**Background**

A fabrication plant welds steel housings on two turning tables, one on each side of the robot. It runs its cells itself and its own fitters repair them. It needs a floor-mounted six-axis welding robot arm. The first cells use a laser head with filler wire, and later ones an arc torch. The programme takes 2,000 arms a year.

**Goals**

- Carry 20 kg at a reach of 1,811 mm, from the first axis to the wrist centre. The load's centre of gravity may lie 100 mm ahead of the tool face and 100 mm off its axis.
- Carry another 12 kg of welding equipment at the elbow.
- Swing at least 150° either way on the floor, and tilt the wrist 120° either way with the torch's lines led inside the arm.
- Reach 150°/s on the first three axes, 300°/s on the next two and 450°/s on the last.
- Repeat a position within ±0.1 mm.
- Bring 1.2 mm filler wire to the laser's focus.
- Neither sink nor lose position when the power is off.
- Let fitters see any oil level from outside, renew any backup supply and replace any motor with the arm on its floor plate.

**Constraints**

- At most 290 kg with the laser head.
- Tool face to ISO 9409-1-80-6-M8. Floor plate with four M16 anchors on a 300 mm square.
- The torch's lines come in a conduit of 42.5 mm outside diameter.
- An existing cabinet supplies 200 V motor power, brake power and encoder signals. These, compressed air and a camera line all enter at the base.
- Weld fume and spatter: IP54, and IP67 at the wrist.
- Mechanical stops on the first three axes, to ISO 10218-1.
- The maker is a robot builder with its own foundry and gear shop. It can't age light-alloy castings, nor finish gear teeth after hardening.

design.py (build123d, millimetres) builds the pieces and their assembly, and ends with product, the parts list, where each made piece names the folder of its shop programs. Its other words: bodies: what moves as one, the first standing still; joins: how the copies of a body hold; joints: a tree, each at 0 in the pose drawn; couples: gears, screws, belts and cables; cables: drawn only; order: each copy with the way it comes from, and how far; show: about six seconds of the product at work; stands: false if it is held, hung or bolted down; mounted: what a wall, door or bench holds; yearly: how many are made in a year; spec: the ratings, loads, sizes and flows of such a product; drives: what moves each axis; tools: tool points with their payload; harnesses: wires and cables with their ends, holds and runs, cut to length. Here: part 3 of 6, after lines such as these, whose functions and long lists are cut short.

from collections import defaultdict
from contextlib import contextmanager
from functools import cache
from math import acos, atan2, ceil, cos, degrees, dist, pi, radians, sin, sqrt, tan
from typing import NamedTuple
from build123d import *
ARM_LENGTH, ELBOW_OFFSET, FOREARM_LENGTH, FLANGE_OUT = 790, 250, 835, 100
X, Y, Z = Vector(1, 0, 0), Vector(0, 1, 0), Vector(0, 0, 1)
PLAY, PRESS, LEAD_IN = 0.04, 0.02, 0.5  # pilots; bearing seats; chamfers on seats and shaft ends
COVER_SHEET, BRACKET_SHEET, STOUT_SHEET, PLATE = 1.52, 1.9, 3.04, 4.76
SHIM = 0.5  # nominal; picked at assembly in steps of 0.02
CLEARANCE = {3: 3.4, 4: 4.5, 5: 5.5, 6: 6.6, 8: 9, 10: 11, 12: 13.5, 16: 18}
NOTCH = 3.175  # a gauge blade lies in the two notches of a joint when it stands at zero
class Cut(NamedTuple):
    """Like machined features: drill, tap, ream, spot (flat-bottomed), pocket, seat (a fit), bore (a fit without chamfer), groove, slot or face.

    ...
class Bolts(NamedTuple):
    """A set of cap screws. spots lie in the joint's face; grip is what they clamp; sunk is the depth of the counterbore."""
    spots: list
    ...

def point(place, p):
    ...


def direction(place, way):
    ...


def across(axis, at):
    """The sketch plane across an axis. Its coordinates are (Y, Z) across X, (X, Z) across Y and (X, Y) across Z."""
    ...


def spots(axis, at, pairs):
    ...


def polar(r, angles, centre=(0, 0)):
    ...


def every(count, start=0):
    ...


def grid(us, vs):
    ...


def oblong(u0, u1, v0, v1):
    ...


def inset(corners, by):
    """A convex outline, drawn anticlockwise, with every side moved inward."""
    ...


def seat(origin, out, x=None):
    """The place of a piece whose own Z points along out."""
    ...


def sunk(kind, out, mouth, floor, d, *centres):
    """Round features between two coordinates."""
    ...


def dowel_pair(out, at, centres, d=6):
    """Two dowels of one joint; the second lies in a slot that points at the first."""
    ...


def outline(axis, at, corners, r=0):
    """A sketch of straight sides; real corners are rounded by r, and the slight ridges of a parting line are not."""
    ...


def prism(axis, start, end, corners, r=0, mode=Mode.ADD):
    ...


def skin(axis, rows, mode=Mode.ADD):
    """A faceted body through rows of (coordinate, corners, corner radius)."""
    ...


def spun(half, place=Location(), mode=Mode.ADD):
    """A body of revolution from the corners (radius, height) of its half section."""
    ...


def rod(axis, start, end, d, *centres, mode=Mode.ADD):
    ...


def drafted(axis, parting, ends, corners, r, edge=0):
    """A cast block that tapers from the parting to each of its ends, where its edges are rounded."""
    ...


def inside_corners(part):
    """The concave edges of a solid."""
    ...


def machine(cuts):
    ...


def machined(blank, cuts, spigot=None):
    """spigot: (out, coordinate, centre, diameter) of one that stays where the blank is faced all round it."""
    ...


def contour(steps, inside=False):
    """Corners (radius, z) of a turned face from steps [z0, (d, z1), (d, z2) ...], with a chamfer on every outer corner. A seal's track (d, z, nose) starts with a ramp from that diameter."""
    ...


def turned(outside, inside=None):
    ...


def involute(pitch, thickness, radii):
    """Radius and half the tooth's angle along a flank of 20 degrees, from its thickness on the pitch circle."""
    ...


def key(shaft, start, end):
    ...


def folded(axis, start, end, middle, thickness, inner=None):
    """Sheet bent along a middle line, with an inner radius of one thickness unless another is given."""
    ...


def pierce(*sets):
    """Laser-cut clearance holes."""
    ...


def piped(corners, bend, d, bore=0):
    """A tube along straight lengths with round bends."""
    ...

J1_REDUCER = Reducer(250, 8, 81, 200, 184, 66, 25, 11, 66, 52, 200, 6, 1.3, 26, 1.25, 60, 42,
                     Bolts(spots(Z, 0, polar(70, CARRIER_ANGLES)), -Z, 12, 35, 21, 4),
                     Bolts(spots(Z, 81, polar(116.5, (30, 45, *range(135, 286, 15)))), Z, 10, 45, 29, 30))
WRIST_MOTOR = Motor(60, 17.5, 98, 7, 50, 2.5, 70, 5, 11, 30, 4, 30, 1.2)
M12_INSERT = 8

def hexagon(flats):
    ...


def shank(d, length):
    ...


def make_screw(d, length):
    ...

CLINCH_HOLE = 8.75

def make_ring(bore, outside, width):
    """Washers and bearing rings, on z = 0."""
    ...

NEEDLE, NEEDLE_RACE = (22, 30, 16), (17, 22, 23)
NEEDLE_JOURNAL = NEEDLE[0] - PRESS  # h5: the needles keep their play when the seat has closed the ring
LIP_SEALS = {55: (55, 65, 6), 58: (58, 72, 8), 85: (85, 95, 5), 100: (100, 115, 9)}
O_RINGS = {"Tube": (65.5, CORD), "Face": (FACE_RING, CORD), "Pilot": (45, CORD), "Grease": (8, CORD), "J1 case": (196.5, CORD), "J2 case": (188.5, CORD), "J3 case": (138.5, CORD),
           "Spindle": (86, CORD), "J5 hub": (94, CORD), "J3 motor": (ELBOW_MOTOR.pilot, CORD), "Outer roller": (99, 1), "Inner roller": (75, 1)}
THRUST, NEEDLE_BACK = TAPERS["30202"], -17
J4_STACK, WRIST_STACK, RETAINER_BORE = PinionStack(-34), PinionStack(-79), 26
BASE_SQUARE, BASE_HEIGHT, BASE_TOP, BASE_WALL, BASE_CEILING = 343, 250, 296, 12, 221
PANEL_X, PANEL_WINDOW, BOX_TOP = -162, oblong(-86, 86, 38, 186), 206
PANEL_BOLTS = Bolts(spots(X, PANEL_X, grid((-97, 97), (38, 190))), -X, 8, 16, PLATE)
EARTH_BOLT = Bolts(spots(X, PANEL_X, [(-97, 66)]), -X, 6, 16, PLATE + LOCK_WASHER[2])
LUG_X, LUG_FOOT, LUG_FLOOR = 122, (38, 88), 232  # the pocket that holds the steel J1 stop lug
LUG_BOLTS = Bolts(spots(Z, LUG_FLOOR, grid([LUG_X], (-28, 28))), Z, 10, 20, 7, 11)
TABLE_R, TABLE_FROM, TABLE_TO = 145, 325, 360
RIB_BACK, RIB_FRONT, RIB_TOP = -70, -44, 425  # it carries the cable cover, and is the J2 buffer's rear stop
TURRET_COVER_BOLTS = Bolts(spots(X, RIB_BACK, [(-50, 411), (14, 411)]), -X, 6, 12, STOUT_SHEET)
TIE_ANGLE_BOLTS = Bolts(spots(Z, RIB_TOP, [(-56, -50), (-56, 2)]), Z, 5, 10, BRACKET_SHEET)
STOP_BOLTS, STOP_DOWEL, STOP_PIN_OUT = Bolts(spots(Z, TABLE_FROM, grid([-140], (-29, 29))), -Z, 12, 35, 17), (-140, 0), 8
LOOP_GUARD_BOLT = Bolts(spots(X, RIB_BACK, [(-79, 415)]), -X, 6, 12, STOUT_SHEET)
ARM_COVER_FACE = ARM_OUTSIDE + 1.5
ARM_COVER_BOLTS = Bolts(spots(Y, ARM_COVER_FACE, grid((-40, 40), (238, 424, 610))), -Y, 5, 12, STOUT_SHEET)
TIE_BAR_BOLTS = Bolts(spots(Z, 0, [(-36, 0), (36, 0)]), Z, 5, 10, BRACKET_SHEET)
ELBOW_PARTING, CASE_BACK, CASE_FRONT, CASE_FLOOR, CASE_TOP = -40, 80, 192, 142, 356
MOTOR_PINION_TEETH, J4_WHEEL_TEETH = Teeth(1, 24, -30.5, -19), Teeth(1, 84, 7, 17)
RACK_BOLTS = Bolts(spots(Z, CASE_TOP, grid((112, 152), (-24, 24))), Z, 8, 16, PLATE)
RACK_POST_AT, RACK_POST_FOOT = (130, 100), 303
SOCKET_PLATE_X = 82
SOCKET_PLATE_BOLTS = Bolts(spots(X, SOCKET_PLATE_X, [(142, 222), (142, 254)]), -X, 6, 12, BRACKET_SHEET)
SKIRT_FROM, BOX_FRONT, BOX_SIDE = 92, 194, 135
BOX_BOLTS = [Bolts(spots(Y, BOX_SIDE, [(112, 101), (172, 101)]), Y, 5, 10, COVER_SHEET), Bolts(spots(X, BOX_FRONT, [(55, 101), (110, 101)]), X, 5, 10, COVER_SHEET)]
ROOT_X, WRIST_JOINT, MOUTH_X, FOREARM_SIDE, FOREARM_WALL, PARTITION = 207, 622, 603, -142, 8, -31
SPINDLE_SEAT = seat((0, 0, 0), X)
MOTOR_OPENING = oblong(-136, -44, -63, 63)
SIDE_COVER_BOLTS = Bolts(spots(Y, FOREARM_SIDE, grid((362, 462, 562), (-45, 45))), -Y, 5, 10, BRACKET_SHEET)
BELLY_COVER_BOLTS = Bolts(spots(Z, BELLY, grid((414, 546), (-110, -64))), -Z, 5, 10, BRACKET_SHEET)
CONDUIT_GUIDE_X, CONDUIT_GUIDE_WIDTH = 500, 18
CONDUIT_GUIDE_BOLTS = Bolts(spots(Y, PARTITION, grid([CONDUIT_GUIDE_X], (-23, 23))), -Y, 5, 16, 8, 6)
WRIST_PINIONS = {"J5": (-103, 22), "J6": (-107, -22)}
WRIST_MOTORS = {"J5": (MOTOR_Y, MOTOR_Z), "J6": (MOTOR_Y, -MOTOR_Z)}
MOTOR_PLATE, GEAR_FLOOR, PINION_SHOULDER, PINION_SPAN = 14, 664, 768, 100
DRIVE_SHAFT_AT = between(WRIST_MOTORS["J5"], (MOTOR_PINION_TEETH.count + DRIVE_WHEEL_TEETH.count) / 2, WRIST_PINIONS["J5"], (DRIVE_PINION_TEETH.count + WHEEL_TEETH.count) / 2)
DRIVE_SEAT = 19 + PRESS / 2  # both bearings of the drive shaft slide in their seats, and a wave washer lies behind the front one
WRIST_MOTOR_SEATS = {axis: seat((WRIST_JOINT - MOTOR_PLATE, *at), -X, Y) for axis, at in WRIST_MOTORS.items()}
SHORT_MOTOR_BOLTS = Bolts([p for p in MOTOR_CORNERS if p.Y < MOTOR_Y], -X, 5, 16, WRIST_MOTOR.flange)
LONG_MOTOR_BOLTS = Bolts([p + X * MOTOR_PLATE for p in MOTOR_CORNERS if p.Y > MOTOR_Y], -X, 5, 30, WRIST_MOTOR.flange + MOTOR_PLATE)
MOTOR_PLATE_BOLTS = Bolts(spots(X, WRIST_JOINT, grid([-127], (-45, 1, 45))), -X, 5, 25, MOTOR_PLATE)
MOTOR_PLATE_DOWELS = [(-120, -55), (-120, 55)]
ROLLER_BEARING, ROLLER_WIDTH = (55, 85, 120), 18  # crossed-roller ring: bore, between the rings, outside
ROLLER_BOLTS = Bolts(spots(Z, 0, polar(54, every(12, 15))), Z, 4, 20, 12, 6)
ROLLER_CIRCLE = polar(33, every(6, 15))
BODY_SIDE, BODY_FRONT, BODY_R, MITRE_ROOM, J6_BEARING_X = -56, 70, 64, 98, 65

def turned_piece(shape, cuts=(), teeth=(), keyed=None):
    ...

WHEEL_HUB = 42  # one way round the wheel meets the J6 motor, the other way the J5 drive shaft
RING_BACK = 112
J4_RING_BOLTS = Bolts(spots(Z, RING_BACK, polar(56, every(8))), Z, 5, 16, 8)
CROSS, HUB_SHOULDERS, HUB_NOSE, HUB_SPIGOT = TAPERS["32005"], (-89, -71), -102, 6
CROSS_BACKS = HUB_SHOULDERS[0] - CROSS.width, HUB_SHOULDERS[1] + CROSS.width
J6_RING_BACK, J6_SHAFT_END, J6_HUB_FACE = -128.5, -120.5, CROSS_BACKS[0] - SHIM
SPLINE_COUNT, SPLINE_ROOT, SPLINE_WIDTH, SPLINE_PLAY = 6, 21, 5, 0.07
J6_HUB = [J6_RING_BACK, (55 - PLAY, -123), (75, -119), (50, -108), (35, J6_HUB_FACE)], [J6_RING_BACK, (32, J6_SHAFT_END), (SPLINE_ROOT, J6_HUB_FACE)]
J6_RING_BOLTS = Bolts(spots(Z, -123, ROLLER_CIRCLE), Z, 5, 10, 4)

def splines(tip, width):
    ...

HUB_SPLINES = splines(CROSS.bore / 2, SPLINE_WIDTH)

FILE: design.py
def make_j6_hub():
    with BuildPart() as hub:
        add(turned_piece(J6_HUB, J6_RING_BOLTS.through()))
        prism(Z, J6_SHAFT_END, J6_HUB_FACE, HUB_SPLINES, mode=Mode.SUBTRACT)
    return hub.part


# The tool face is ISO 9409-1-80-6-M8. The tube behind it is hardened and ground for the inner J6 seal.
FLANGE_TRACK, CUFF_SEAT = 55 - PLAY, -21
FLANGE = [-73, (FLANGE_TRACK, -17, 51.3), (80, -16), (100, 0)], [-73, (46, CUFF_SEAT), (50, 0)]
FLANGE_BOLTS = Bolts(spots(Z, J6_BEARING_X - SHIM - FLANGE_OUT, ROLLER_CIRCLE), Z, 5, 35, 26.5, 9)
TOOL_BOLTS, TOOL_DOWEL = Bolts(spots(Z, 0, polar(40, every(6))), Z, 8, 16, 8, 9), polar(40, [90])[0]
FLANGE_CUTS = [FLANGE_BOLTS.through()[0], Cut("drill", FLANGE_BOLTS.heads(), Z, CLEARANCE[5], 9), Cut("tap", TOOL_BOLTS.spots, Z, 8, 10), sunk("ream", Z, 0, -9, 8, TOOL_DOWEL),
               sunk("slot", Z, 0, -6, (NOTCH, 8), (0, 52))]


def make_flange():
    return turned_piece(FLANGE, FLANGE_CUTS)


STOP_BACK, STOP_FRONT, BLADE_TIP, BLADE_ROOT = -153, -127, BASE_HEIGHT + 3, TABLE_FROM - 18
STOP_BLOCK_CUTS = [Cut("spot", STOP_BOLTS.heads(14), -Z, 30, 14), *STOP_BOLTS.through(), sunk("slot", Z, TABLE_FROM, TABLE_FROM - STOP_PIN_OUT - 0.5, (28, 12 + PLAY), (STOP_DOWEL[0] + 8, 0)),
                   sunk("slot", -X, STOP_BACK, STOP_BACK + 2, (NOTCH, 16), (0, BLADE_TIP + 4))]
LUG_PLAY, LUG_TOP = 0.1, BASE_HEIGHT + 16
LUG_NOSE = oblong(J1_REDUCER.case_d / 2 + 1.5, LUG_X + (LUG_FOOT[0] - LUG_PLAY) / 2, -12, 12)


def stop_block_blank():
    """Its soft blade meets the lug just beyond either end of J1. It stands the drive's peak torque; in a runaway it bends to take up the energy, and is renewed."""
    half = [(7, BLADE_TIP), (7, LUG_TOP + 1), (13, LUG_TOP + 13), (13, BLADE_ROOT), (41, BLADE_ROOT), (41, TABLE_FROM)]
    with BuildPart() as block:
        prism(X, STOP_BACK, STOP_FRONT, half + [(-y, z) for y, z in half[::-1]])
        fillet(inside_corners(block.part), 12)
    return block.part


def make_stop_block():
    return machined(stop_block_blank(), STOP_BLOCK_CUTS)


def lug_foot():
    with BuildSketch(across(Z, LUG_FLOOR)) as foot:
        with Locations((LUG_X, 0)):
            SlotOverall(LUG_FOOT[1] - LUG_PLAY, LUG_FOOT[0] - LUG_PLAY, rotation=90)
    return foot.sketch.face()


def make_stop_lug():
    with BuildPart() as lug:
        extrude(lug_foot(), amount=BASE_HEIGHT - LUG_FLOOR, dir=Z)
        prism(Z, BASE_HEIGHT, LUG_TOP, LUG_NOSE)
        machine(LUG_BOLTS.through())
    return lug.part


MOTOR_PLATE_OUTLINE, MOTOR_PLATE_R = inset(MOTOR_OPENING, 1.5), 5
MOTOR_PLATE_CUTS = [
    sunk("seat", X, WRIST_JOINT, WRIST_JOINT - 6, DRIVE_SEAT, DRIVE_SHAFT_AT), sunk("spot", X, WRIST_JOINT - 6, WRIST_JOINT - 6.5, 15, DRIVE_SHAFT_AT),
    sunk("spot", X, WRIST_JOINT, WRIST_JOINT - 4, 18, *WRIST_PINIONS.values()), *[dowel.sliding(7) for dowel in dowel_pair(-X, WRIST_JOINT, MOTOR_PLATE_DOWELS)],
    sunk("spot", -X, WRIST_JOINT - MOTOR_PLATE, WRIST_JOINT + 0.5, 28, *WRIST_MOTORS.values()),
    *[WRIST_MOTOR.seat().at(place) for place in WRIST_MOTOR_SEATS.values()],
    Cut("tap", SHORT_MOTOR_BOLTS.spots, -X, 5, 10),  # blind: oil stands behind the plate
    Cut("drill", [*LONG_MOTOR_BOLTS.heads(-WRIST_MOTOR.flange), *MOTOR_PLATE_BOLTS.heads()], -X, CLEARANCE[5], MOTOR_PLATE + 0.5),
]


def make_motor_plate():
    with BuildPart() as plate:
        prism(X, WRIST_JOINT - MOTOR_PLATE, WRIST_JOINT, MOTOR_PLATE_OUTLINE, MOTOR_PLATE_R)
        machine(MOTOR_PLATE_CUTS)
    return plate.part


# Hypoid and mitre sets are bought as lapped pairs; the hypoid teeth are drawn as their cones
J4_HYPOID, WRIST_HYPOID = 20, 30
J4_PINION_END, WRIST_PINION_END = J4_STACK.middle - THRUST.cone, -PINION_SPAN - WHEEL_HUB
WRIST_RING_THREADS = Cut("tap", spots(Z, 0, ROLLER_CIRCLE), -Z, 5, 5.5)


def end_thread(z):
    return Cut("tap", [Z * (z + 0.5)], -Z, 5, 14)


def make_j4_hypoid_ring():
    with BuildPart() as ring:
        spun([(50.5, 0), (75, 0), (75, 16.7), (62, 16), (61, 8), (50, 8), (50, 0.5)], Pos(0, 0, RING_BACK))
        machine(J4_RING_BOLTS.through())
    return ring.part


def make_j4_hypoid_pinion():
    with BuildPart() as pinion:
        turned([J4_PINION_END + 0.5, (THRUST.bore, 0.5 - NEEDLE_RACE[2]), (NEEDLE_RACE[0], J4_WHEEL_TEETH.end), (23, 22), (18, 41)])
        spun([(0, 41), (12, 41), (9, 58), (0, 58)])
        key(NEEDLE_RACE[0], 2, 16)
        machine([end_thread(J4_PINION_END)])
    return pinion.part


def make_wrist_hypoid_ring():
    with BuildPart() as ring:
        spun([(28, 0), (48, 0), (48, 12.2), (39, 11.5), (38.5, 5.5), (28, 5.5), (27.5, 5), (27.5, 0.5)])
        rod(Z, 0, 6, 5, *ROLLER_CIRCLE, mode=Mode.SUBTRACT)
    return ring.part


def make_wrist_hypoid_pinion():
    with BuildPart() as pinion:
        turned([WRIST_PINION_END + 0.5, (11.98, 0.5 - PINION_SPAN), (THRUST.bore, WRIST_STACK.middle + THRUST.cone), (NEEDLE_JOURNAL, 6), (16, 22)])
        spun([(0, 22), (9, 22), (6.5, 36), (0, 36)])
        key(12, WRIST_PINION_END + 4, -PINION_SPAN - 4)
        machine([end_thread(WRIST_PINION_END)])
        spun(oblong(7.45, 12, WRIST_PINION_END, -PINION_SPAN), mode=Mode.SUBTRACT)
    return pinion.part


THIN_GROOVE = 0.8


def thin_groove(ring, z):
    bore, cord = O_RINGS[ring]
    spun(oblong(bore / 2 - 0.2, bore / 2 + cord + 0.2, z - THIN_GROOVE, z + THIN_GROOVE), mode=Mode.SUBTRACT)


def make_roller_outer_ring():
    """It has a seat for the oil seal in its outer face, and an O-ring in the other."""
    (_, between, outside), (_, seal, width) = ROLLER_BEARING, LIP_SEALS[85]
    with BuildPart() as ring:
        add(make_ring(between + 0.1, outside - PLAY, ROLLER_WIDTH))
        machine([*ROLLER_BOLTS.through(), sunk("seat", Z, ROLLER_WIDTH, ROLLER_WIDTH - width, seal)])
        thin_groove("Outer roller", 0)
    return ring.part


def make_roller_inner_ring():
    with BuildPart() as ring:
        add(make_ring(*ROLLER_BEARING[:2], ROLLER_WIDTH))
        machine([sunk("spot", Z, ROLLER_WIDTH, 0, CLEARANCE[5], *ROLLER_CIRCLE)])
        thin_groove("Inner roller", ROLLER_WIDTH)
    return ring.part


# The conduit (NW 36) hangs by a cuff in the flange and slides through a guide in the forearm. J5 draws it out by 106 at 140 degrees; its two stop rings allow 134
WRIST_CONDUIT_D, CORRUGATION, CONDUIT_WALL, STOP_RING = 42.5, 5, 0.6, 10
CONDUIT_RIBS, CONDUIT_BEND_FROM = 76, FOREARM_LENGTH - 108
CONDUIT_TAIL, CUFF_RIB = CONDUIT_BEND_FROM - CONDUIT_RIBS * CORRUGATION, CUFF_SEAT + 10


def corrugated(start, count):
    crest, valley = WRIST_CONDUIT_D / 2, WRIST_CONDUIT_D / 2 - 2
    outside, inside = ([(r - wall, start + k * CORRUGATION + z) for k in range(count) for r, z in ((valley, 1 + wall), (crest, 1 + wall), (crest, 4 - wall), (valley, 4 - wall))] for wall in (0, CONDUIT_WALL))
    end = start + count * CORRUGATION
    return [(valley, start), *outside, (valley, end), (valley - CONDUIT_WALL, end), *inside[::-1], (valley - CONDUIT_WALL, start)]


def make_wrist_conduit():
    with BuildPart() as conduit:
        spun(corrugated(CONDUIT_TAIL, CONDUIT_RIBS), SPINDLE_SEAT)
    return conduit.part

def make_conduit_guide():
    start, end = CONDUIT_GUIDE_X - CONDUIT_GUIDE_WIDTH / 2, CONDUIT_GUIDE_X + CONDUIT_GUIDE_WIDTH / 2
    r = WRIST_CONDUIT_D / 2 + 0.25
    with BuildPart() as guide:
        rod(X, start, end, WRIST_CONDUIT_D + 12)
        prism(X, start, end, oblong(PARTITION, -12, -30, 30), 3)
        spun([(0, start), (r + 2.5, start), (r, start + 4), (r, end - 4), (r + 2.5, end), (0, end)], SPINDLE_SEAT, Mode.SUBTRACT)
        machine(CONDUIT_GUIDE_BOLTS.tapped())
    return guide.part


def make_conduit_cuff():
    """Two half shells, drawn as one. Their rib lies loose in the conduit's last groove, so that the flange turns round the conduit"""
    with BuildPart() as cuff:
        turned([CUFF_SEAT, (FLANGE[1][-1][0] - 0.1, CUFF_RIB + 4)], [CUFF_SEAT, (WRIST_CONDUIT_D + 0.5, CUFF_RIB), (WRIST_CONDUIT_D - 3, CUFF_RIB + 1.5), (WRIST_CONDUIT_D + 0.5, CUFF_RIB + 4)])
    return cuff.part


MITRE_MODULE, MITRE_COUNT, MITRE_FACE = 2, 46, 12
MITRE_BACKLASH = 0.02  # of the lapped pair, 1.5 minutes at the flange; a shim behind each gear sets it
MITRE_BACK = SHIM - J6_BEARING_X
MITRE_THREADS = Cut("tap", spots(Z, MITRE_BACK, [(u, -v) for u, v in ROLLER_CIRCLE]), -Z, 5, 10)
MITRE_END_THREAD = Cut("tap", [Z * (J6_SHAFT_END + 0.5)], -Z, 6, 16)


def mitre_gear(back, phase):
    """Its apex is the origin; back lists the corners (radius, z) of the blank from the heel round to the toe."""
    r, m = MITRE_MODULE * MITRE_COUNT / 2, MITRE_MODULE
    cone = r * sqrt(2)
    toe, root = 1 - MITRE_FACE / cone, (r - 1.25 * m / sqrt(2), -r - 1.25 * m / sqrt(2))
    flank = involute(cone, (pi * m - MITRE_BACKLASH) / 2, (cone - 1.4 * m, cone - m, cone, cone + m))
    with BuildSketch() as heel:
        with BuildLine():
            near, far = ([polar(radius, [90 + side * angle], (0, -cone))[0] for radius, angle in flank] for side in (-1, 1))
            for corners in (near, far):
                ThreePointArc(*corners[1:])
            Line(near[-1], far[-1])
            Polyline(near[1], near[0], far[0], far[1])
        make_face()
    with BuildPart() as tooth:
        loft([Plane(origin=(r * k, 0, -r * k), x_dir=Y, z_dir=(1, 0, -1)) * scale(heel.sketch, k, about=(0, 0, 0), mode=Mode.PRIVATE) for k in (1, toe)], ruled=True)
    with BuildPart() as gear:
        spun([(root[0] * (toe - 0.01), root[1] * (toe - 0.01)), (root[0] * 1.01, root[1] * 1.01), *back])
        with PolarLocations(0, MITRE_COUNT, phase * 360 / MITRE_COUNT):
            add(tooth.part)
    return gear.part


def make_mitre_pinion():
    with BuildPart() as gear:
        add(mitre_gear([(41, -53), (17, -53), (17, CROSS_BACKS[1] + SHIM), (0, CROSS_BACKS[1] + SHIM), (0, -44), (31, -44)], 0))
        turned([J6_SHAFT_END + 0.5, (SPLINE_ROOT - PLAY, CROSS_BACKS[0]), (CROSS.bore, -53)])
        prism(Z, J6_SHAFT_END + 1, CROSS_BACKS[0] + 1, splines(CROSS.bore / 2 - 0.35, SPLINE_WIDTH - SPLINE_PLAY))
        machine([MITRE_END_THREAD])
    return gear.part


def make_mitre_ring():
    with BuildPart() as gear:
        add(mitre_gear([(40, -54), (40, MITRE_BACK), (27.5, MITRE_BACK), (27.5, -42), (33, -42)], 0.5))
        machine([MITRE_THREADS])
    return gear.part


# ---------------------------------------------------------------- connector panel and battery box
PANEL_OUTLINE = oblong(-108, 108, 27, 201)


def on_panel(y, z):
    return seat((PANEL_X - PLATE, y, z), -X, -Y)


CONNECTOR_SEAT, BATTERY_SEAT, AIR_INLET, CAMERA_INLET = on_panel(0, 158), on_panel(42, 82), on_panel(-28, 94), on_panel(-64, 94)
CONNECTOR_BOLTS = Bolts(spots(Z, 0, grid((-65, 65), (-16, 16))), Z, 4, 10, 4)  # Han 24 B bulkhead housing
BATTERY_BOLTS = Bolts(spots(Z, 0, grid((-35, 35), (-35, 35))), Z, 4, 8, 2.5)
BATTERY_COVER_BOLTS = Bolts(spots(Z, 0, [(-36, 0), (36, 0)]), Z, 4, 16, 10)
BASE_BRACKET_BOLTS = Bolts(spots(X, PANEL_X, [(-22, 61), (-52, 61)]), -X, 6, 12, PLATE)
BASE_BRACKET_NUTS = BASE_BRACKET_BOLTS.nutted(STOUT_SHEET).spots
BULKHEAD_HOLE = 16.5
PANEL_THREADS = [*CONNECTOR_BOLTS.at(CONNECTOR_SEAT).tapped(PLATE), *BATTERY_BOLTS.at(BATTERY_SEAT).tapped(PLATE), *BATTERY_COVER_BOLTS.at(BATTERY_SEAT).tapped(PLATE)]


def connector_panel_blank():
    with BuildPart() as panel:
        prism(X, PANEL_X - PLATE, PANEL_X, PANEL_OUTLINE, 8)
        for place, (width, height) in ((CONNECTOR_SEAT, (112, 36)), (BATTERY_SEAT, (64, 64))):
            extrude(place * outline(Z, 0, oblong(-width / 2, width / 2, -height / 2, height / 2), 3), amount=PLATE, dir=X, mode=Mode.SUBTRACT)
        machine([Cut("spot", [AIR_INLET.position, CAMERA_INLET.position], -X, BULKHEAD_HOLE, PLATE)])
        pierce(PANEL_BOLTS, BASE_BRACKET_BOLTS, EARTH_BOLT)
    return panel.part


def make_connector_panel():
    return machined(connector_panel_blank(), PANEL_THREADS)


SHELF_TOP, BOARD_SIZE, BOARD_SPACER = 45, (58, 66), 6
BOARD_SEAT = Pos(-119, -38, SHELF_TOP + BOARD_SPACER)
BOARD_BOLTS = Bolts(spots(Z, -BOARD_SPACER, grid((-24, 24), (-28, 28))), Z, 3, 12, BOARD_SPACER + 1.6)
BASE_BRACKET_THREADS = BOARD_BOLTS.at(BOARD_SEAT).tapped(STOUT_SHEET)
BASE_TIE = Vector(-56, -16, 106)


def base_bracket_blank():
    """It carries the junction board and the first tie of the harness"""
    t = STOUT_SHEET
    with BuildPart() as bracket:
        folded(Y, -72, -4, [(PANEL_X + t / 2, 72), (PANEL_X + t / 2, SHELF_TOP - t / 2), (-76, SHELF_TOP - t / 2), (-76, BASE_TIE.Z - t / 2), (-44, BASE_TIE.Z - t / 2)], t)
        prism(Z, 30, 140, oblong(-86, -40, -80, -28), mode=Mode.SUBTRACT)
        machine([Cut("spot", BASE_BRACKET_NUTS, X, CLINCH_HOLE, t)])
    return bracket.part


def make_base_bracket():
    return machined(base_bracket_blank(), BASE_BRACKET_THREADS)


def make_junction_board():
    """Passive: it joins the battery and the 5 V supply to the six encoder cables"""
    with BuildPart() as board:
        Box(*BOARD_SIZE, 1.6, align=(Align.CENTER, Align.CENTER, Align.MIN))
        rod(Z, 0, 1.6, 3.2, *[(p.X, p.Y) for p in BOARD_BOLTS.spots], mode=Mode.SUBTRACT)
    return board.part


CELL_D, CELL_LENGTH, CELL_PITCH = 26, 50, 27.8  # IEC LR14
HOLDER_WALL, HOLDER_FLOOR, HOLDER_RIM, CONTACT = 2.5, -50, 8, 4
HOLDER_ROUND = HOLDER_WALL / 2  # of its inside corners
CELLS = grid((-CELL_PITCH / 2, CELL_PITCH / 2), (-CELL_PITCH / 2, CELL_PITCH / 2))
TERMINAL_SLOT, SPRING_FREE = 8, 8  # the shortest cell, 48.6, still presses its spring in by 2.6
PLUS_DOWN = (1, 2)  # the cells whose plus end lies on the floor


def plus_guards(centre, floor, up, apart):
    """Two posts beside a plus contact: the pip passes between them, and the flat end of a reversed cell stops short"""
    for side in (-1, 1):
        spun([(0, 0), (1.3, 0), (1.1, CONTACT + 0.8), (0, CONTACT + 0.8)], seat(Vector(*centre, floor) + apart * (10.5 * side), up))


def holder_section(z, out=0):
    half = 27.3 + (z - HOLDER_FLOOR) * tan(radians(1)) + out
    return z, oblong(-half, half, -half, half), 3 + out


def holder_room():
    with BuildPart() as room:
        skin(Z, [holder_section(HOLDER_FLOOR), holder_section(HOLDER_RIM)])
        fillet(room.edges().group_by(Axis.Z)[0], HOLDER_ROUND)
    return room.part


def make_battery_holder():
    ears = [(p.X, p.Y) for p in BATTERY_COVER_BOLTS.spots]
    with BuildPart() as holder:
        skin(Z, [holder_section(HOLDER_FLOOR - HOLDER_WALL, HOLDER_WALL), holder_section(0, HOLDER_WALL)])
        fillet(holder.edges().group_by(Axis.Z)[0], HOLDER_ROUND + HOLDER_WALL)
        add(drafted(Z, 0, [HOLDER_WALL], oblong(-41, 41, -41, 41), 5))
        add(drafted(Z, 0, [HOLDER_RIM], oblong(-30.8, 30.8, -30.8, 30.8), 5.5))
        fillet(inside_corners(holder.part), HOLDER_ROUND)
        for ear in ears:
            spun([(0, 0), (4.1, 0), (3.9, HOLDER_RIM), (0, HOLDER_RIM)], Pos(*ear))
        add(holder_room(), mode=Mode.SUBTRACT)
        for axis, end, top in ((X, 28.5, HOLDER_FLOOR + 38), (Y, 4, HOLDER_FLOOR + 22)):
            prism(axis, -28.5, end, [(-0.9, HOLDER_FLOOR), (0.9, HOLDER_FLOOR), (0.5, top), (-0.5, top)])
        rod(Z, HOLDER_FLOOR, HOLDER_FLOOR + 2, 3, *CELLS)
        for k in PLUS_DOWN:
            plus_guards(CELLS[k], HOLDER_FLOOR, Z, Y)
        for x, y in CELLS[::2]:
            prism(Z, HOLDER_FLOOR - HOLDER_WALL, HOLDER_FLOOR, oblong(x - 2, x + 2, y - TERMINAL_SLOT - 0.6, y - TERMINAL_SLOT + 0.6), mode=Mode.SUBTRACT)
        for p in BATTERY_BOLTS.spots + BATTERY_COVER_BOLTS.spots:
            spun([(0, 0), (2.2, 0), (2.35, HOLDER_RIM), (0, HOLDER_RIM)], Pos(p), Mode.SUBTRACT)
    return holder.part


def make_battery_cover():
    half, top = [(30, -38), (31, -31), (41, -29), (41, 29), (31, 31), (30, 38)], BATTERY_COVER_BOLTS.grip

    def field(side, edge):
        right = [(side, -edge), (side, -14), (side - 12, -2), (side - 12, 2), (side, 14), (side, edge)]
        return right + [(-x, -y) for x, y in right]

    with BuildPart() as cover:
        add(drafted(Z, HOLDER_RIM, [top], half + [(-x, -y) for x, y in half], 1.5))
        skin(Z, [(top, field(40.5, 28), 0), (top + 1.5, field(40.2, 22), 0)])
        rod(Z, HOLDER_RIM - 2, HOLDER_RIM, 3, *CELLS)
        for centre in (centre for k, centre in enumerate(CELLS) if k not in PLUS_DOWN):
            plus_guards(centre, HOLDER_RIM, -Z, X)
        for _, y in CELLS[:2]:
            skin(Z, [(HOLDER_RIM - 34, oblong(-0.5, 0.5, y - 9, y + 9), 0), (HOLDER_RIM, oblong(-0.9, 0.9, y - 10, y + 10), 0)])
        rod(Z, HOLDER_RIM, HOLDER_RIM + HOLDER_WALL, CLEARANCE[4], *[(p.X, p.Y) for p in BATTERY_COVER_BOLTS.spots], mode=Mode.SUBTRACT)
    return cover.part


def make_cell_contact(*poles):
    """A plate with a stiff button for plus, or a conical spring for minus, which is drawn 0.3 into the longest cell. Its holes bite into the pegs; a single one has a solder tab."""
    pegs = [CELL_PITCH * (k - (len(poles) - 1) / 2) for k in range(len(poles))]
    with BuildPart() as contact:
        prism(Z, 0, 0.4, oblong(pegs[0] - 6, pegs[-1] + 6, -TERMINAL_SLOT - 0.2, 6), 2)
        for x, pole in zip(pegs, poles):
            r, top = (3, CONTACT) if pole == "plus" else (4.2, CONTACT + 0.3)
            spun([(5, 0.4), (5.4, 0.4), (r, top), (1.5, top), (1.5, top - 0.4), (r - 0.3, top - 0.4)], Pos(x, 0))
        rod(Z, 0, 0.4, 2.8, *[(x, 0) for x in pegs], mode=Mode.SUBTRACT)
        if len(pegs) == 1:
            prism(Z, -7, 0, oblong(-1.5, 1.5, -TERMINAL_SLOT - 0.2, -TERMINAL_SLOT + 0.2))
    return contact.part


def make_cell():
    with BuildPart() as cell:
        turned([0, (CELL_D, CELL_LENGTH - 1.5), (7.5, CELL_LENGTH)])
    return cell.part


# Han-Modular: contacts and amps of each module. They come crimped on the harness, pass the J1 tube one by one (37 across their corners, in 52), and then snap into the housing's frame.
MODULES = {"signal": (25, 4), "tool in": (12, 10), "J5 J6 in": (12, 10), "J3 J4 in": (12, 10), "J2 in": (8, 16), "J1 in": (8, 16)}
MODULE_PITCH, MODULE_WIDTH, MODULE_BACK, HOOD_PINS = 14.7, 34, -16, [(-32, 38), (32, 38)]
MODULE_SEATS = [CONNECTOR_SEAT * Pos(MODULE_PITCH * (k - (len(MODULES) - 1) / 2), 0) for k in range(len(MODULES))]
MODULE_FRAME = oblong(*(side * half for half in (len(MODULES) * MODULE_PITCH / 2, MODULE_WIDTH / 2) for side in (-1, 1)))
MODULE_LATCH = (8, 13)  # from its square back to the end of its ramp


def make_connector_housing():
    with BuildPart() as housing:
        prism(Z, 0, 4, oblong(-70, 70, -21.5, 21.5), 4)
        prism(Z, 4, 28, oblong(-58, 58, -20, 20), 4)
        prism(Z, 0, 28, MODULE_FRAME, mode=Mode.SUBTRACT)
        prism(Z, *MODULE_LATCH, inset(MODULE_FRAME, -0.8), mode=Mode.SUBTRACT)
        for x, _ in HOOD_PINS:  # locking levers
            for y in (-24.5, 22):
                prism(Y, y, y + 2.5, [(x - 14, 10), (x + 14, 10), (x + 6, 44), (x - 6, 44)], 3)
            for y in (-22, 20):
                rod(Y, y, y + 2, 8, (x, 17))
        rod(Y, -25, 25, 5.2, *HOOD_PINS, mode=Mode.SUBTRACT)
        machine(CONNECTOR_BOLTS.through())
    return housing.part


def make_contact_module():
    with BuildPart() as module:
        prism(Z, MODULE_BACK, 22, oblong(-MODULE_PITCH / 2, MODULE_PITCH / 2, -MODULE_WIDTH / 2, MODULE_WIDTH / 2), 1)
        for side in (-1, 1):
            prism(X, -4, 4, [(side * (MODULE_WIDTH / 2 + out), MODULE_LATCH[end]) for out, end in ((0, 0), (0.7, 0), (0, 1))])
    return module.part


def make_connector_hood():
    with BuildPart() as hood:
        skin(Z, [(28, oblong(-60, 60, -21.5, 21.5), 6), (86, oblong(-59, 59, -20.5, 20.5), 6), (98, oblong(-48, 56, -17, 17), 6)])
        prism(Z, 24, 28, MODULE_FRAME)
        rod(X, 50, 84, 38, (0, 68))
        for x in range(-40, 50, 12):  # grip ribs
            prism(X, x, x + 3, [(-21.5, 80), (21.5, 80), (21.5, 87), (18, 99.5), (-18, 99.5), (-21.5, 87)])
        rod(Y, -26, 26, 5, *HOOD_PINS)
        prism(Z, 24, 86, inset(MODULE_FRAME, 3), mode=Mode.SUBTRACT)
        rod(X, 40, 84, 24, (0, 68), mode=Mode.SUBTRACT)
    return hood.part


def make_air_union():
    with BuildPart() as union:
        prism(Z, 0, 9, hexagon(21))
        turned([-22, (12, -12), (16, 0), (15, 20)], [-22, (6, 4), (10, 20)])
        rod(Z, 0, 9, 6, mode=Mode.SUBTRACT)
    return union.part


AIR_ELBOW_LEG, AIR_ELBOW_MOUTH = seat((0, 0, 34), X), 30


def make_air_elbow():
    with BuildPart() as elbow:
        piped([(0, 0, 21), (0, 0, 34), (14, 0, 34)], 8, 14, 6)
        turned([10, (10, 22)], [10, (6, 22)])
        spun(oblong(3, 9, 12, AIR_ELBOW_MOUTH), AIR_ELBOW_LEG)
    return elbow.part


def make_signal_socket():
    """A feed-through: the harness plugs into its back."""
    with BuildPart() as socket:
        prism(Z, 0, 3, hexagon(20))
        turned([-12, (16, 0), (13, 13)])
        rod(Z, 5, 13, 9, mode=Mode.SUBTRACT)
        spun(oblong(M12_INSERT / 2, 6, -12, -3), mode=Mode.SUBTRACT)
    return socket.part


def make_lock_nut():
    with BuildPart() as nut:
        prism(Z, 0, 3, hexagon(19))
        rod(Z, 0, 3, 16, mode=Mode.SUBTRACT)
    return nut.part


def make_grommet():
    with BuildPart() as grommet:
        spun([(3.5, -3.5), (10.5, -3.5), (10.5, -COVER_SHEET), (BULKHEAD_HOLE / 2, -COVER_SHEET), (BULKHEAD_HOLE / 2, 0), (10.5, 0), (10.5, 2), (3.5, 2)])
        prism(Z, -4, 2, oblong(0, 11, -0.1, 0.1), mode=Mode.SUBTRACT)
    return grommet.part


# ---------------------------------------------------------------- sheet covers and brackets
def make_turret_cover():
    back, low, knee, top, side = RIB_BACK - STOUT_SHEET / 2, 398, 490, 549, 45
    relief = knee - 2
    with BuildPart() as wing:
        folded(Z, low, top + 1, [(back, 20), (back, side), (18, side)], STOUT_SHEET)
        prism(Y, 0, 50, [(back - 5, low), (18, low), (18, top + 1), (back + 27, top + 1), (back + 5, knee + 13.5), (back + 5, relief - 3), (back - 5, relief - 3)], mode=Mode.INTERSECT)
    with BuildPart() as cover:
        folded(Y, -68, side - 2, [(back, low), (back, knee), (back + 28, top), (14, top)], STOUT_SHEET)
        prism(X, back - 5, back + 5, oblong(side - 6, side, low, relief), mode=Mode.SUBTRACT)  # bend relief
        add(wing.part)
        pierce(TURRET_COVER_BOLTS)
    return cover.part


def make_loop_guard():
    """It keeps the J2 loop off the ring of bolts."""
    back = RIB_BACK - STOUT_SHEET / 2
    with BuildPart() as guard:
        folded(Y, -98, -69, [(back, 424), (back, 399), (-96, 399), (-120, 388)], STOUT_SHEET)
        pierce(LOOP_GUARD_BOLT)
    return guard.part


TIE_ANGLE_X, TIE_ANGLE_TOP, TIE_ANGLE_TONGUES, TIE_BAR_AT = -16, 488, (-2, -64), 15


def make_tie_angle():
    t, (up, down) = BRACKET_SHEET, TIE_ANGLE_TONGUES
    with BuildPart() as angle:
        folded(Y, down - 8, up + 12, [(-65, RIB_TOP + t / 2), (TIE_ANGLE_X - t / 2, RIB_TOP + t / 2), (TIE_ANGLE_X - t / 2, TIE_ANGLE_TOP)], t)
        prism(X, TIE_ANGLE_X - t, TIE_ANGLE_X, oblong(down + 12, up - 12, TIE_ANGLE_TOP - 24, TIE_ANGLE_TOP + 9), 4, Mode.SUBTRACT)
        pierce(TIE_ANGLE_BOLTS)
    return angle.part


def make_tie_bar():
    with BuildPart() as bar:
        half = [(44, -8), (44, 8), (6, 8), (6, 22), (9, 22), (9, 28)]
        prism(Z, 0, BRACKET_SHEET, half + [(-x, y) for x, y in half[::-1]], 1)
        pierce(TIE_BAR_BOLTS)
    return bar.part


def make_arm_cover():
    face = ARM_COVER_FACE - STOUT_SHEET / 2
    with BuildPart() as cover:
        folded(X, -50, 50, [(face - 14, 130), (face - 14, 198), (face, 218), (face, 626)], STOUT_SHEET)
        pierce(ARM_COVER_BOLTS)
    return cover.part


BOX_BOTTOM = -44
GROMMET_SEAT = seat((92, BOX_SIDE + COVER_SHEET, 66), Y)


def make_motor_box():
    front, side = BOX_FRONT + COVER_SHEET / 2, BOX_SIDE + COVER_SHEET / 2
    with BuildPart() as cover:
        folded(Z, BOX_BOTTOM + 4, 110, [(front, -44), (front, side), (72, side)], COVER_SHEET)
        folded(Y, -44, side - 4, [(front, 0), (front, BOX_BOTTOM), (112, BOX_BOTTOM)], COVER_SHEET)
        prism(X, front - 2, front + 2, oblong(-60, 24, 14, 130), 8, Mode.SUBTRACT)
        machine([Cut("spot", [GROMMET_SEAT.position], Y, BULKHEAD_HOLE, COVER_SHEET)])
        x, _, z = GROMMET_SEAT.position
        prism(Y, side - 2, side + 2, oblong(60, x, z - 4.5, z + 4.5), mode=Mode.SUBTRACT)  # the cable slips in here
        pierce(*BOX_BOLTS)
    return cover.part


OUTLET_SIDE = 178
AIR_OUTLET, CAMERA_OUTLET, TOOL_OUTLET = (seat((x, OUTLET_SIDE, z), Y) for x, z in ((58, 308), (28, 292), (58, 276)))


def make_socket_plate():
    t = BRACKET_SHEET
    with BuildPart() as plate:
        folded(Z, 210, 326, [(SOCKET_PLATE_X - t / 2, 130), (SOCKET_PLATE_X - t / 2, OUTLET_SIDE - t / 2), (10, OUTLET_SIDE - t / 2)], t)
        machine([Cut("spot", [p.position for p in (AIR_OUTLET, CAMERA_OUTLET, TOOL_OUTLET)], Y, BULKHEAD_HOLE, t)])
        pierce(SOCKET_PLATE_BOLTS)
    return plate.part


def flat_cover(bolts, margin=8):
    face = across(bolts.out, bolts.spots[0].dot(Vector([abs(v) for v in bolts.out])))
    us, vs, _ = zip(*[tuple(face.to_local_coords(p)) for p in bolts.spots])
    with BuildPart() as cover:
        extrude(face * outline(Z, 0, inset(oblong(min(us), max(us), min(vs), max(vs)), -margin), margin - 1), amount=bolts.grip, dir=bolts.out)
        pierce(bolts)
    return cover.part


def make_forearm_cover():
    return flat_cover(SIDE_COVER_BOLTS)


def make_belly_cover():
    return flat_cover(BELLY_COVER_BOLTS)


# ---------------------------------------------------------------- hose rack on the elbow
RACK_FRONT, RACK_TUBE, RACK_TUBE_BEND, CLAMP_HALF, CLAMP_PLATE = 203, (28.575, 2), 90, 22, 3
CLAMP_OUTLINE = oblong(-29, 29, -15, 15)
TUBE_CLAMPS = [seat((RACK_FRONT, y, z), X, Z) for y, z in ((-96, 418), (152, 398))]
TUBE_CLAMP_BOLTS = Bolts(spots(Z, 0, [(-20, 0), (20, 0)]), Z, 6, 60, 2 * CLAMP_HALF + CLAMP_PLATE)
RACK_TUBE_PATH = [(RACK_FRONT + CLAMP_HALF, y, z) for y, z in ((-165, 418), (-62, 418), (110, 398), (208, 398))]
RACK_POST_BOLT = Bolts(spots(Z, RACK_POST_FOOT, [RACK_POST_AT]), Z, 10, 70, CASE_TOP + PLATE - RACK_POST_FOOT)
RACK_POST = [0, (24, CASE_TOP - RACK_POST_FOOT)], [0, (CLEARANCE[10], CASE_TOP - RACK_POST_FOOT)]
HOLDER_SEAT = Pos(136, -66, CASE_TOP + PLATE)
HOLDER_BOLTS = Bolts(spots(Z, 0, [(-36, -5), (36, 5)]), Z, 6, 20, 6)
HOLDER_TURN, CONDUIT_UP, CONDUIT_D, CONDUIT_BORE = -32, 122, 46, 36
HOLDER_CLAMP_BOLTS = Bolts(spots(Y, 0, grid((-42, 42), [CONDUIT_UP + 34])), Y, 4, 20, 12)
HOLDER_NUTS, TUBE_CLAMP_NUTS = HOLDER_BOLTS.at(HOLDER_SEAT).nutted(PLATE), [TUBE_CLAMP_BOLTS.at(place).nutted(PLATE) for place in TUBE_CLAMPS]


def make_rack_plate():
    with BuildPart() as plate:
        folded(Y, -160, 170, [(90, CASE_TOP + PLATE / 2), (RACK_FRONT - PLATE / 2, CASE_TOP + PLATE / 2), (RACK_FRONT - PLATE / 2, 448)], PLATE, 6.5)
        prism(X, 190, 210, [(-76, 450), (-76, 414), (130, 392), (130, 428), (180, 428), (180, 450)], mode=Mode.SUBTRACT)
        prism(X, 190, 210, oblong(-170, -116, 414, 450), mode=Mode.SUBTRACT)
        prism(Z, CASE_TOP, CASE_TOP + PLATE, oblong(70, 130, -180, -100), 8, Mode.SUBTRACT)  # room for the lower arm when J3 runs into its buffer
        pierce(RACK_BOLTS, RACK_POST_BOLT, HOLDER_NUTS, *TUBE_CLAMP_NUTS)
    return plate.part


def make_rack_post():
    return turned_piece(RACK_POST)


def make_rack_tube():
    d, wall = RACK_TUBE
    with BuildPart() as tube:
        piped(RACK_TUBE_PATH, RACK_TUBE_BEND, d, d - 2 * wall)
    return tube.part


def make_tube_plug(d, wall):
    with BuildPart() as part:
        ribs = [step for z in (-8, -5, -2) for step in ((d - 2 * wall - 2, z), (d - 2 * wall + 0.3, z + 1.2))]
        turned([-10, *ribs, (d - 2 * wall - 2, 0), (d, 3)], [-10, (d - 2 * wall - 5, 3)])
        rod(Z, 1, 3, d - 2)
    return part.part


def make_clamp_shell():
    """Half of a DIN 3015 tube clamp."""
    with BuildPart() as shell:
        prism(Z, 0, CLAMP_HALF - 0.5, CLAMP_OUTLINE, 4)
        rod(Y, -15, 15, RACK_TUBE[0], (0, CLAMP_HALF), mode=Mode.SUBTRACT)
        machine(TUBE_CLAMP_BOLTS.through())
    return shell.part


def make_clamp_plate():
    with BuildPart() as plate:
        prism(Z, 2 * CLAMP_HALF, TUBE_CLAMP_BOLTS.grip, inset(CLAMP_OUTLINE, 0.5), 4)
        machine(TUBE_CLAMP_BOLTS.through())
    return plate.part


def make_conduit_holder():
    with BuildPart() as cradle:
        prism(Z, CONDUIT_UP - 44, CONDUIT_UP - 30, oblong(-56, 56, -20, 20), 6)
        for x in (p.X for p in HOLDER_CLAMP_BOLTS.spots):
            spun(oblong(CONDUIT_D / 2, CONDUIT_D / 2 + 9, x - 12, x + 12), seat((0, 0, CONDUIT_UP), X))
            prism(Z, CONDUIT_UP + 26, CONDUIT_UP + 39, oblong(x - 10, x + 10, -12, 12), 3)
        prism(Z, CONDUIT_UP, CONDUIT_UP + 40, oblong(-60, 60, -0.5, 0.5), mode=Mode.SUBTRACT)
        machine([*HOLDER_CLAMP_BOLTS.through(), *HOLDER_CLAMP_BOLTS.tapped()])
    with BuildPart() as holder:
        prism(Z, 0, 6, oblong(-44, 44, -22, 22), 6)
        turned([6, (26, CONDUIT_UP - 54), (64, CONDUIT_UP - 44)])
        add(cradle.part, rotation=(0, 0, HOLDER_TURN))
        machine(HOLDER_BOLTS.through())
    return holder.part


RACK_CONDUIT = [(130, 0, CONDUIT_UP), (-85, 0, CONDUIT_UP), (-170, 0, CONDUIT_UP - 62)]


def make_rack_conduit():
    with BuildPart() as conduit:
        piped(RACK_CONDUIT, 70, CONDUIT_D, CONDUIT_BORE)
        couplings("Rack conduit", r=5.5)
    return conduit.part


# ---------------------------------------------------------------- laser head, in the flange's frame
TOOL_SEAT = seat((0, 0, 0), X)
ADAPTER_FRONT, BLOCK_FRONT, MAST_X, OPTICS_X = 17, 57, 37, 97
ADAPTER = [-4, (50 - PLAY, 0), (100, ADAPTER_FRONT)], [-4, (30, ADAPTER_FRONT)]
BLOCK_OUTLINE, BLOCK_R = oblong(-32, 32, -92, 50), 5
BLOCK_BOLTS = Bolts(spots(X, ADAPTER_FRONT, grid((-22, 22), (-13, 13))), X, 6, 40, 30, 10)
OPTICS_BOLTS = Bolts(spots(X, BLOCK_FRONT, grid((-24, 24), (-84, 42))), X, 6, 20, 8)
# Two dowels in each of these joints keep the tool point when the head has been off
BLOCK_DOWELS = dowel_pair(X, ADAPTER_FRONT, grid([26], (22, -22)))
OPTICS_DOWELS = dowel_pair(X, BLOCK_FRONT, grid([24], (28, -70)))
ADAPTER_CUTS = [*TOOL_BOLTS.through(), *BLOCK_BOLTS.at(TOOL_SEAT.inverse()).tapped(), sunk("ream", Z, ADAPTER_FRONT, -0.5, 8, TOOL_DOWEL),
                *[dowel.at(TOOL_SEAT.inverse()).tight() for dowel in BLOCK_DOWELS]]
MAST, MAST_FROM, MAST_TO, MAST_HOLE = (25.4, 2), -145, 535, 25.5
MAST_SCREWS = [(0, -60), (0, 25)]
MAST_BLOCK_CUTS = [sunk("spot", Z, 50, -92.5, MAST_HOLE, (MAST_X, 0)), *BLOCK_BOLTS.through(), *OPTICS_BOLTS.tapped(), sunk("tap", X, BLOCK_FRONT, BLOCK_FRONT - 11, 6, *MAST_SCREWS),
                   *[dowel.sliding() for dowel in BLOCK_DOWELS], *[dowel.tight() for dowel in OPTICS_DOWELS]]
# A hose arm is slit from bore to bore, and a screw beside each bore draws it shut: on the mast, and on the guide holder or the conduit's metal collar
HOSE_OUT, HOSE_ARM, HOSE_ARMS, SLIT = 112, 16, (-122, 166), 5.556
HOSE_SEAT = Pos(MAST_X, -HOSE_OUT)
HOSE_ARM_OUTLINE = [(-12, 19), (-21, 8), (-30, -HOSE_OUT - 12), (-13, -HOSE_OUT - 29), (13, -HOSE_OUT - 29), (30, -HOSE_OUT - 12), (21, 8), (12, 19)]
HOSE_ARM_BOLTS = Bolts(spots(X, -SLIT / 2, grid((-21, 31 - HOSE_OUT), [HOSE_ARM / 2])), X, 6, 30, 18, 14)
HOSE_ARM_CUTS = [sunk("spot", Z, HOSE_ARM, -0.5, MAST_HOLE), sunk("seat", Z, HOSE_ARM, -0.5, CONDUIT_D + 0.1, (0, -HOSE_OUT)),
                 sunk("slot", Z, HOSE_ARM, -0.5, (SLIT, 90), (0, -51)), *HOSE_ARM_BOLTS.through(), *HOSE_ARM_BOLTS.tapped()]
HOSE_FROM, HOSE_FOOT, HOSE_TOP, RIB_PITCH = -170, HOSE_ARMS[0] + HOSE_ARM, 250, 16
# The wire guide stands in a metal holder in the lower hose arm. The conduit only sits over the holder's spigot, so the dress pack's pull can't turn the guide
WIRE_GUIDE, WIRE_GUIDE_BEND, LINER = (9.525, 2.2), 190, (4.7, 2)
GUIDE_HOLDER = [HOSE_FROM, (CONDUIT_D, HOSE_FOOT), (CONDUIT_BORE - 0.2, HOSE_FOOT + 16)], [HOSE_FROM, (9.6, HOSE_FOOT + 16)]
HOLDER_GROOVES = [(CONDUIT_D - 6, z - 5, z) for z in range(HOSE_FROM + RIB_PITCH, HOSE_FOOT, RIB_PITCH)]
GUIDE_THREADS = sunk("tap", -X, -CONDUIT_D / 2, -2, 6, *[(0, z + 5.5) for *_, z in HOLDER_GROOVES[:2]])
# The guide's last leg points at the beam's focus; the 1.2 filler wire runs in a liner and leaves by a tip.
FOCUS, WIRE_SLANT, STICK_OUT, TIP_LENGTH, TIP_THREAD, TIP_BORE = Vector(OPTICS_X, 0, -382), 50, 12, 22, 6, 1.3
TO_BEAM = Vector(OPTICS_X, 0) - HOSE_SEAT.position
WIRE_KNEE = FOCUS - TO_BEAM + Z * (TO_BEAM.length / tan(radians(WIRE_SLANT)))
WIRE_WAY = (FOCUS - WIRE_KNEE).normalized()
WIRE_GUIDE_PATH = [point(HOSE_SEAT, Z * HOSE_FOOT), WIRE_KNEE, FOCUS - WIRE_WAY * (STICK_OUT + TIP_LENGTH)]
TIP_SEAT = seat(WIRE_GUIDE_PATH[-1], WIRE_WAY, Z.cross(TO_BEAM))

# Mouth and direction of each coupling and gland. The water cools the camera's block, goes on to the fibre socket, and comes back the same way.
COUPLINGS = {"Rack conduit": {"air": ((-132, 30, CONDUIT_UP - 34), Y), "camera": ((-154, 30, CONDUIT_UP - 50), Y)},
             "Head conduit": {"water in": ((MAST_X - 6, -HOSE_OUT - 30, 226), -Y), "water out": ((MAST_X, -HOSE_OUT - 30, 212), -Y), "fibre": ((MAST_X - 52, -HOSE_OUT, HOSE_TOP + 28), Z),
                              "air": ((MAST_X - 6, 30 - HOSE_OUT, 226), Y), "camera": ((MAST_X + 30, -HOSE_OUT, 198), X)},
             "Process camera": {"water in": ((OPTICS_X - 10, -115, 42), -Y), "water out": ((OPTICS_X, -117, -8), -Y),
                                "link in": ((OPTICS_X + 8, -44, 89), Z), "link out": ((OPTICS_X - 8, -58, 89), Z)},
             "Laser optics": {"fibre": ((OPTICS_X, 0, 208), Z), "link in": ((OPTICS_X, -22, 148), -Y), "link out": ((OPTICS_X, -17, 190), -Y)},
             "Lens drawer": {"air": ((OPTICS_X - 12, -33, -60), -Y)}}
CAMERA_SOCKET = sunk("spot", Z, 92, 83, 12, (OPTICS_X + 10, -94))  # M12


def couplings(piece, place=Location(), r=3.5):
    for mouth, out in COUPLINGS[piece].values():
        spun([(r - 2.25, -9), (r + 1, -9), (r + 1, -2), (r, -2), (r, 0), (r - 2.25, 0)], place * seat(mouth, out))


def make_head_adapter():
    return turned_piece(ADAPTER, ADAPTER_CUTS)


def make_mast_block():
    with BuildPart() as block:
        prism(X, ADAPTER_FRONT, BLOCK_FRONT, BLOCK_OUTLINE, BLOCK_R)
        machine(MAST_BLOCK_CUTS)
    return block.part


def make_mast():
    with BuildPart() as mast:
        spun(oblong(MAST[0] / 2 - MAST[1], MAST[0] / 2, MAST_FROM, MAST_TO))
    return mast.part


def make_hose_arm():
    with BuildPart() as arm:
        prism(Z, 0, HOSE_ARM, HOSE_ARM_OUTLINE, 10)
        machine(HOSE_ARM_CUTS)
    return arm.part


def make_head_conduit():
    """Ribbed, with a metal collar in the upper hose arm and a bend at its top."""
    r, straight = CONDUIT_D / 2, HOSE_TOP - 50
    ribs = [corner for z in range(HOSE_FOOT, HOSE_ARMS[1], RIB_PITCH) for corner in ((r - 3, z), (r, z + 3), (r, z + 11), (r - 3, z + 14))]
    with BuildPart() as conduit:
        spun([(CONDUIT_BORE / 2, HOSE_FOOT), *ribs, (r, HOSE_ARMS[1] - 1), (r, straight), (CONDUIT_BORE / 2, straight)])
        piped([(0, 0, straight), (0, 0, HOSE_TOP), (-60, 0, HOSE_TOP)], 45, CONDUIT_D, CONDUIT_BORE)
        couplings("Head conduit", HOSE_SEAT.inverse())
    return conduit.part


def make_guide_holder():
    """Its grooves carry on the ribs of the conduit."""
    with BuildPart() as holder:
        add(turned_piece(GUIDE_HOLDER, [GUIDE_THREADS]))
        for d, start, end in HOLDER_GROOVES:
            spun(oblong(d / 2, CONDUIT_D, start, end), mode=Mode.SUBTRACT)
    return holder.part


def make_wire_guide():
    d, wall = WIRE_GUIDE
    with BuildPart() as guide:
        piped(WIRE_GUIDE_PATH, WIRE_GUIDE_BEND, d, d - 2 * wall)
        spun(oblong(0, 3, -TIP_THREAD - 2, 0), TIP_SEAT, Mode.SUBTRACT)
    return guide.part


def make_wire_liner():
    """It goes on to the feeder in the dress pack, and is drawn as far as the holder reaches"""
    with BuildPart() as liner:
        piped([point(HOSE_SEAT, Z * GUIDE_HOLDER[0][-1][1]), WIRE_KNEE, point(TIP_SEAT, Z * -TIP_THREAD)], WIRE_GUIDE_BEND, *LINER)
    return liner.part


def make_wire_tip():
    with BuildPart() as tip:
        spun([(LINER[1] / 2, -TIP_THREAD), *shank(6, TIP_THREAD)[1:], (4, 0), (4, TIP_LENGTH - 9), (1.6, TIP_LENGTH), (TIP_BORE / 2, TIP_LENGTH), (TIP_BORE / 2, 2 - TIP_THREAD)])
        for side in (-1, 1):
            prism(Z, 2, 9, oblong(-4, 4, 3.5 * side, 5 * side), mode=Mode.SUBTRACT)
    return tip.part


def make_laser_optics():
    """Back plate, beam-splitter cube with its side lid, collimator and fibre socket."""
    with BuildPart() as optics:
        prism(X, BLOCK_FRONT, BLOCK_FRONT + OPTICS_BOLTS.grip, BLOCK_OUTLINE, BLOCK_R)
        prism(Z, -42, 24, oblong(BLOCK_FRONT + 4, OPTICS_X + 32, -31, 31), 3)
        spun([(0, 24), *contour([24, (44, 34), (35, 108), (38, 136), (30, 160), (36, 176), (20, 204)]), (0, 204)], Pos(OPTICS_X, 0))
        rod(Z, -42, 200, 12, (OPTICS_X, 0), mode=Mode.SUBTRACT)
        lid = oblong(OPTICS_X - 28, OPTICS_X + 28, -38, 20)
        prism(Y, 31, 33, lid, 3)
        with Locations([seat(p, Y) for p in spots(Y, 32, inset(lid, 5))]):
            add(make_screw(3, 4))
        couplings("Laser optics")
        machine([*OPTICS_BOLTS.through(), OPTICS_DOWELS[0].sliding()._replace(kind="spot"), OPTICS_DOWELS[1].sliding()])
    return optics.part

def make_lens_drawer():
    """The purge air comes in under the cover slide, and leaves with the beam."""
    (x, y, z), _ = COUPLINGS["Lens drawer"]["air"]
    with BuildPart() as drawer:
        prism(Z, -72, -42, oblong(OPTICS_X - 26, OPTICS_X + 26, -26, 26), 6)
        prism(X, OPTICS_X + 26, OPTICS_X + 27.5, oblong(-19, 19, -56, -45), 2)  # front and knob of the slide
        rod(X, OPTICS_X + 27.5, OPTICS_X + 32, 7, (0, -50.5))
        couplings("Lens drawer")
        rod(Z, -72, -42, 36, (OPTICS_X, 0), mode=Mode.SUBTRACT)
        rod(Y, y, 0, 2.5, (x, z), mode=Mode.SUBTRACT)
    return drawer.part


def make_process_camera():
    with BuildPart() as camera:
        spun([(0, 31), *contour([31, (50, 44), (42, 84), (46, 110)]), (0, 110)], seat((OPTICS_X, 0, -8), -Y))
        prism(Z, 8, 28, oblong(OPTICS_X - 16, OPTICS_X + 16, -108, -88), 3)
        prism(X, OPTICS_X - 25, OPTICS_X + 25, oblong(-108, -33, 28, 82), 4)
        couplings("Process camera")
        socket = Pos(CAMERA_SOCKET.spots[0])
        spun(oblong(CAMERA_SOCKET.d / 2, 8, -10, 0), socket)
        spun(oblong(0, M12_INSERT / 2, -10, -0.2), socket)
    return camera.part


# ---------------------------------------------------------------- putting it together
# Cap screws are of class 12.9; they go in with thread locker, and the flat joints of both oil baths get flange sealant. Neither film is drawn
#   Screws with washers, and those that go into A356: M4 2 N m (3 kN), M5 4 N m (4.8 kN), M6 10 N m (10.5 kN), M8 22 N m (17 kN), M10 38 N m (23.5 kN); bare heads on A356: M5 2.4 N m, M6 3.8 N m.
#   By friction alone (0.15) the J2 case then holds 4200 N m, the J3 case 1450, the J3 carrier 1480 and the wrist body 240; dowels keep the mastering beyond that.
# Dowels (m6), lip seals and the press seats on bought gears (k5) are drawn at their nominal sizes, without their oversize
class Body(NamedTuple):
    name: str
    frame: Location


class Shaft(NamedTuple):
    """What turns on a hinge of its own inside a link, about the Z of its place."""
    body: Body
    place: Location


places, bodies = defaultdict(list), defaultdict(list)
joints, couples, joins, order = {}, [], [], []
benches = [order]
HERE, FLIP = Location(), Rot(180, 0, 0)


def hinge(name, on, body, at, axis, **words):
    joints[name] = {"name": name, "type": "hinge", "on": on.name, "moves": body.name, "at": point(on.frame, at), "axis": direction(on.frame, axis), **words}
    return body
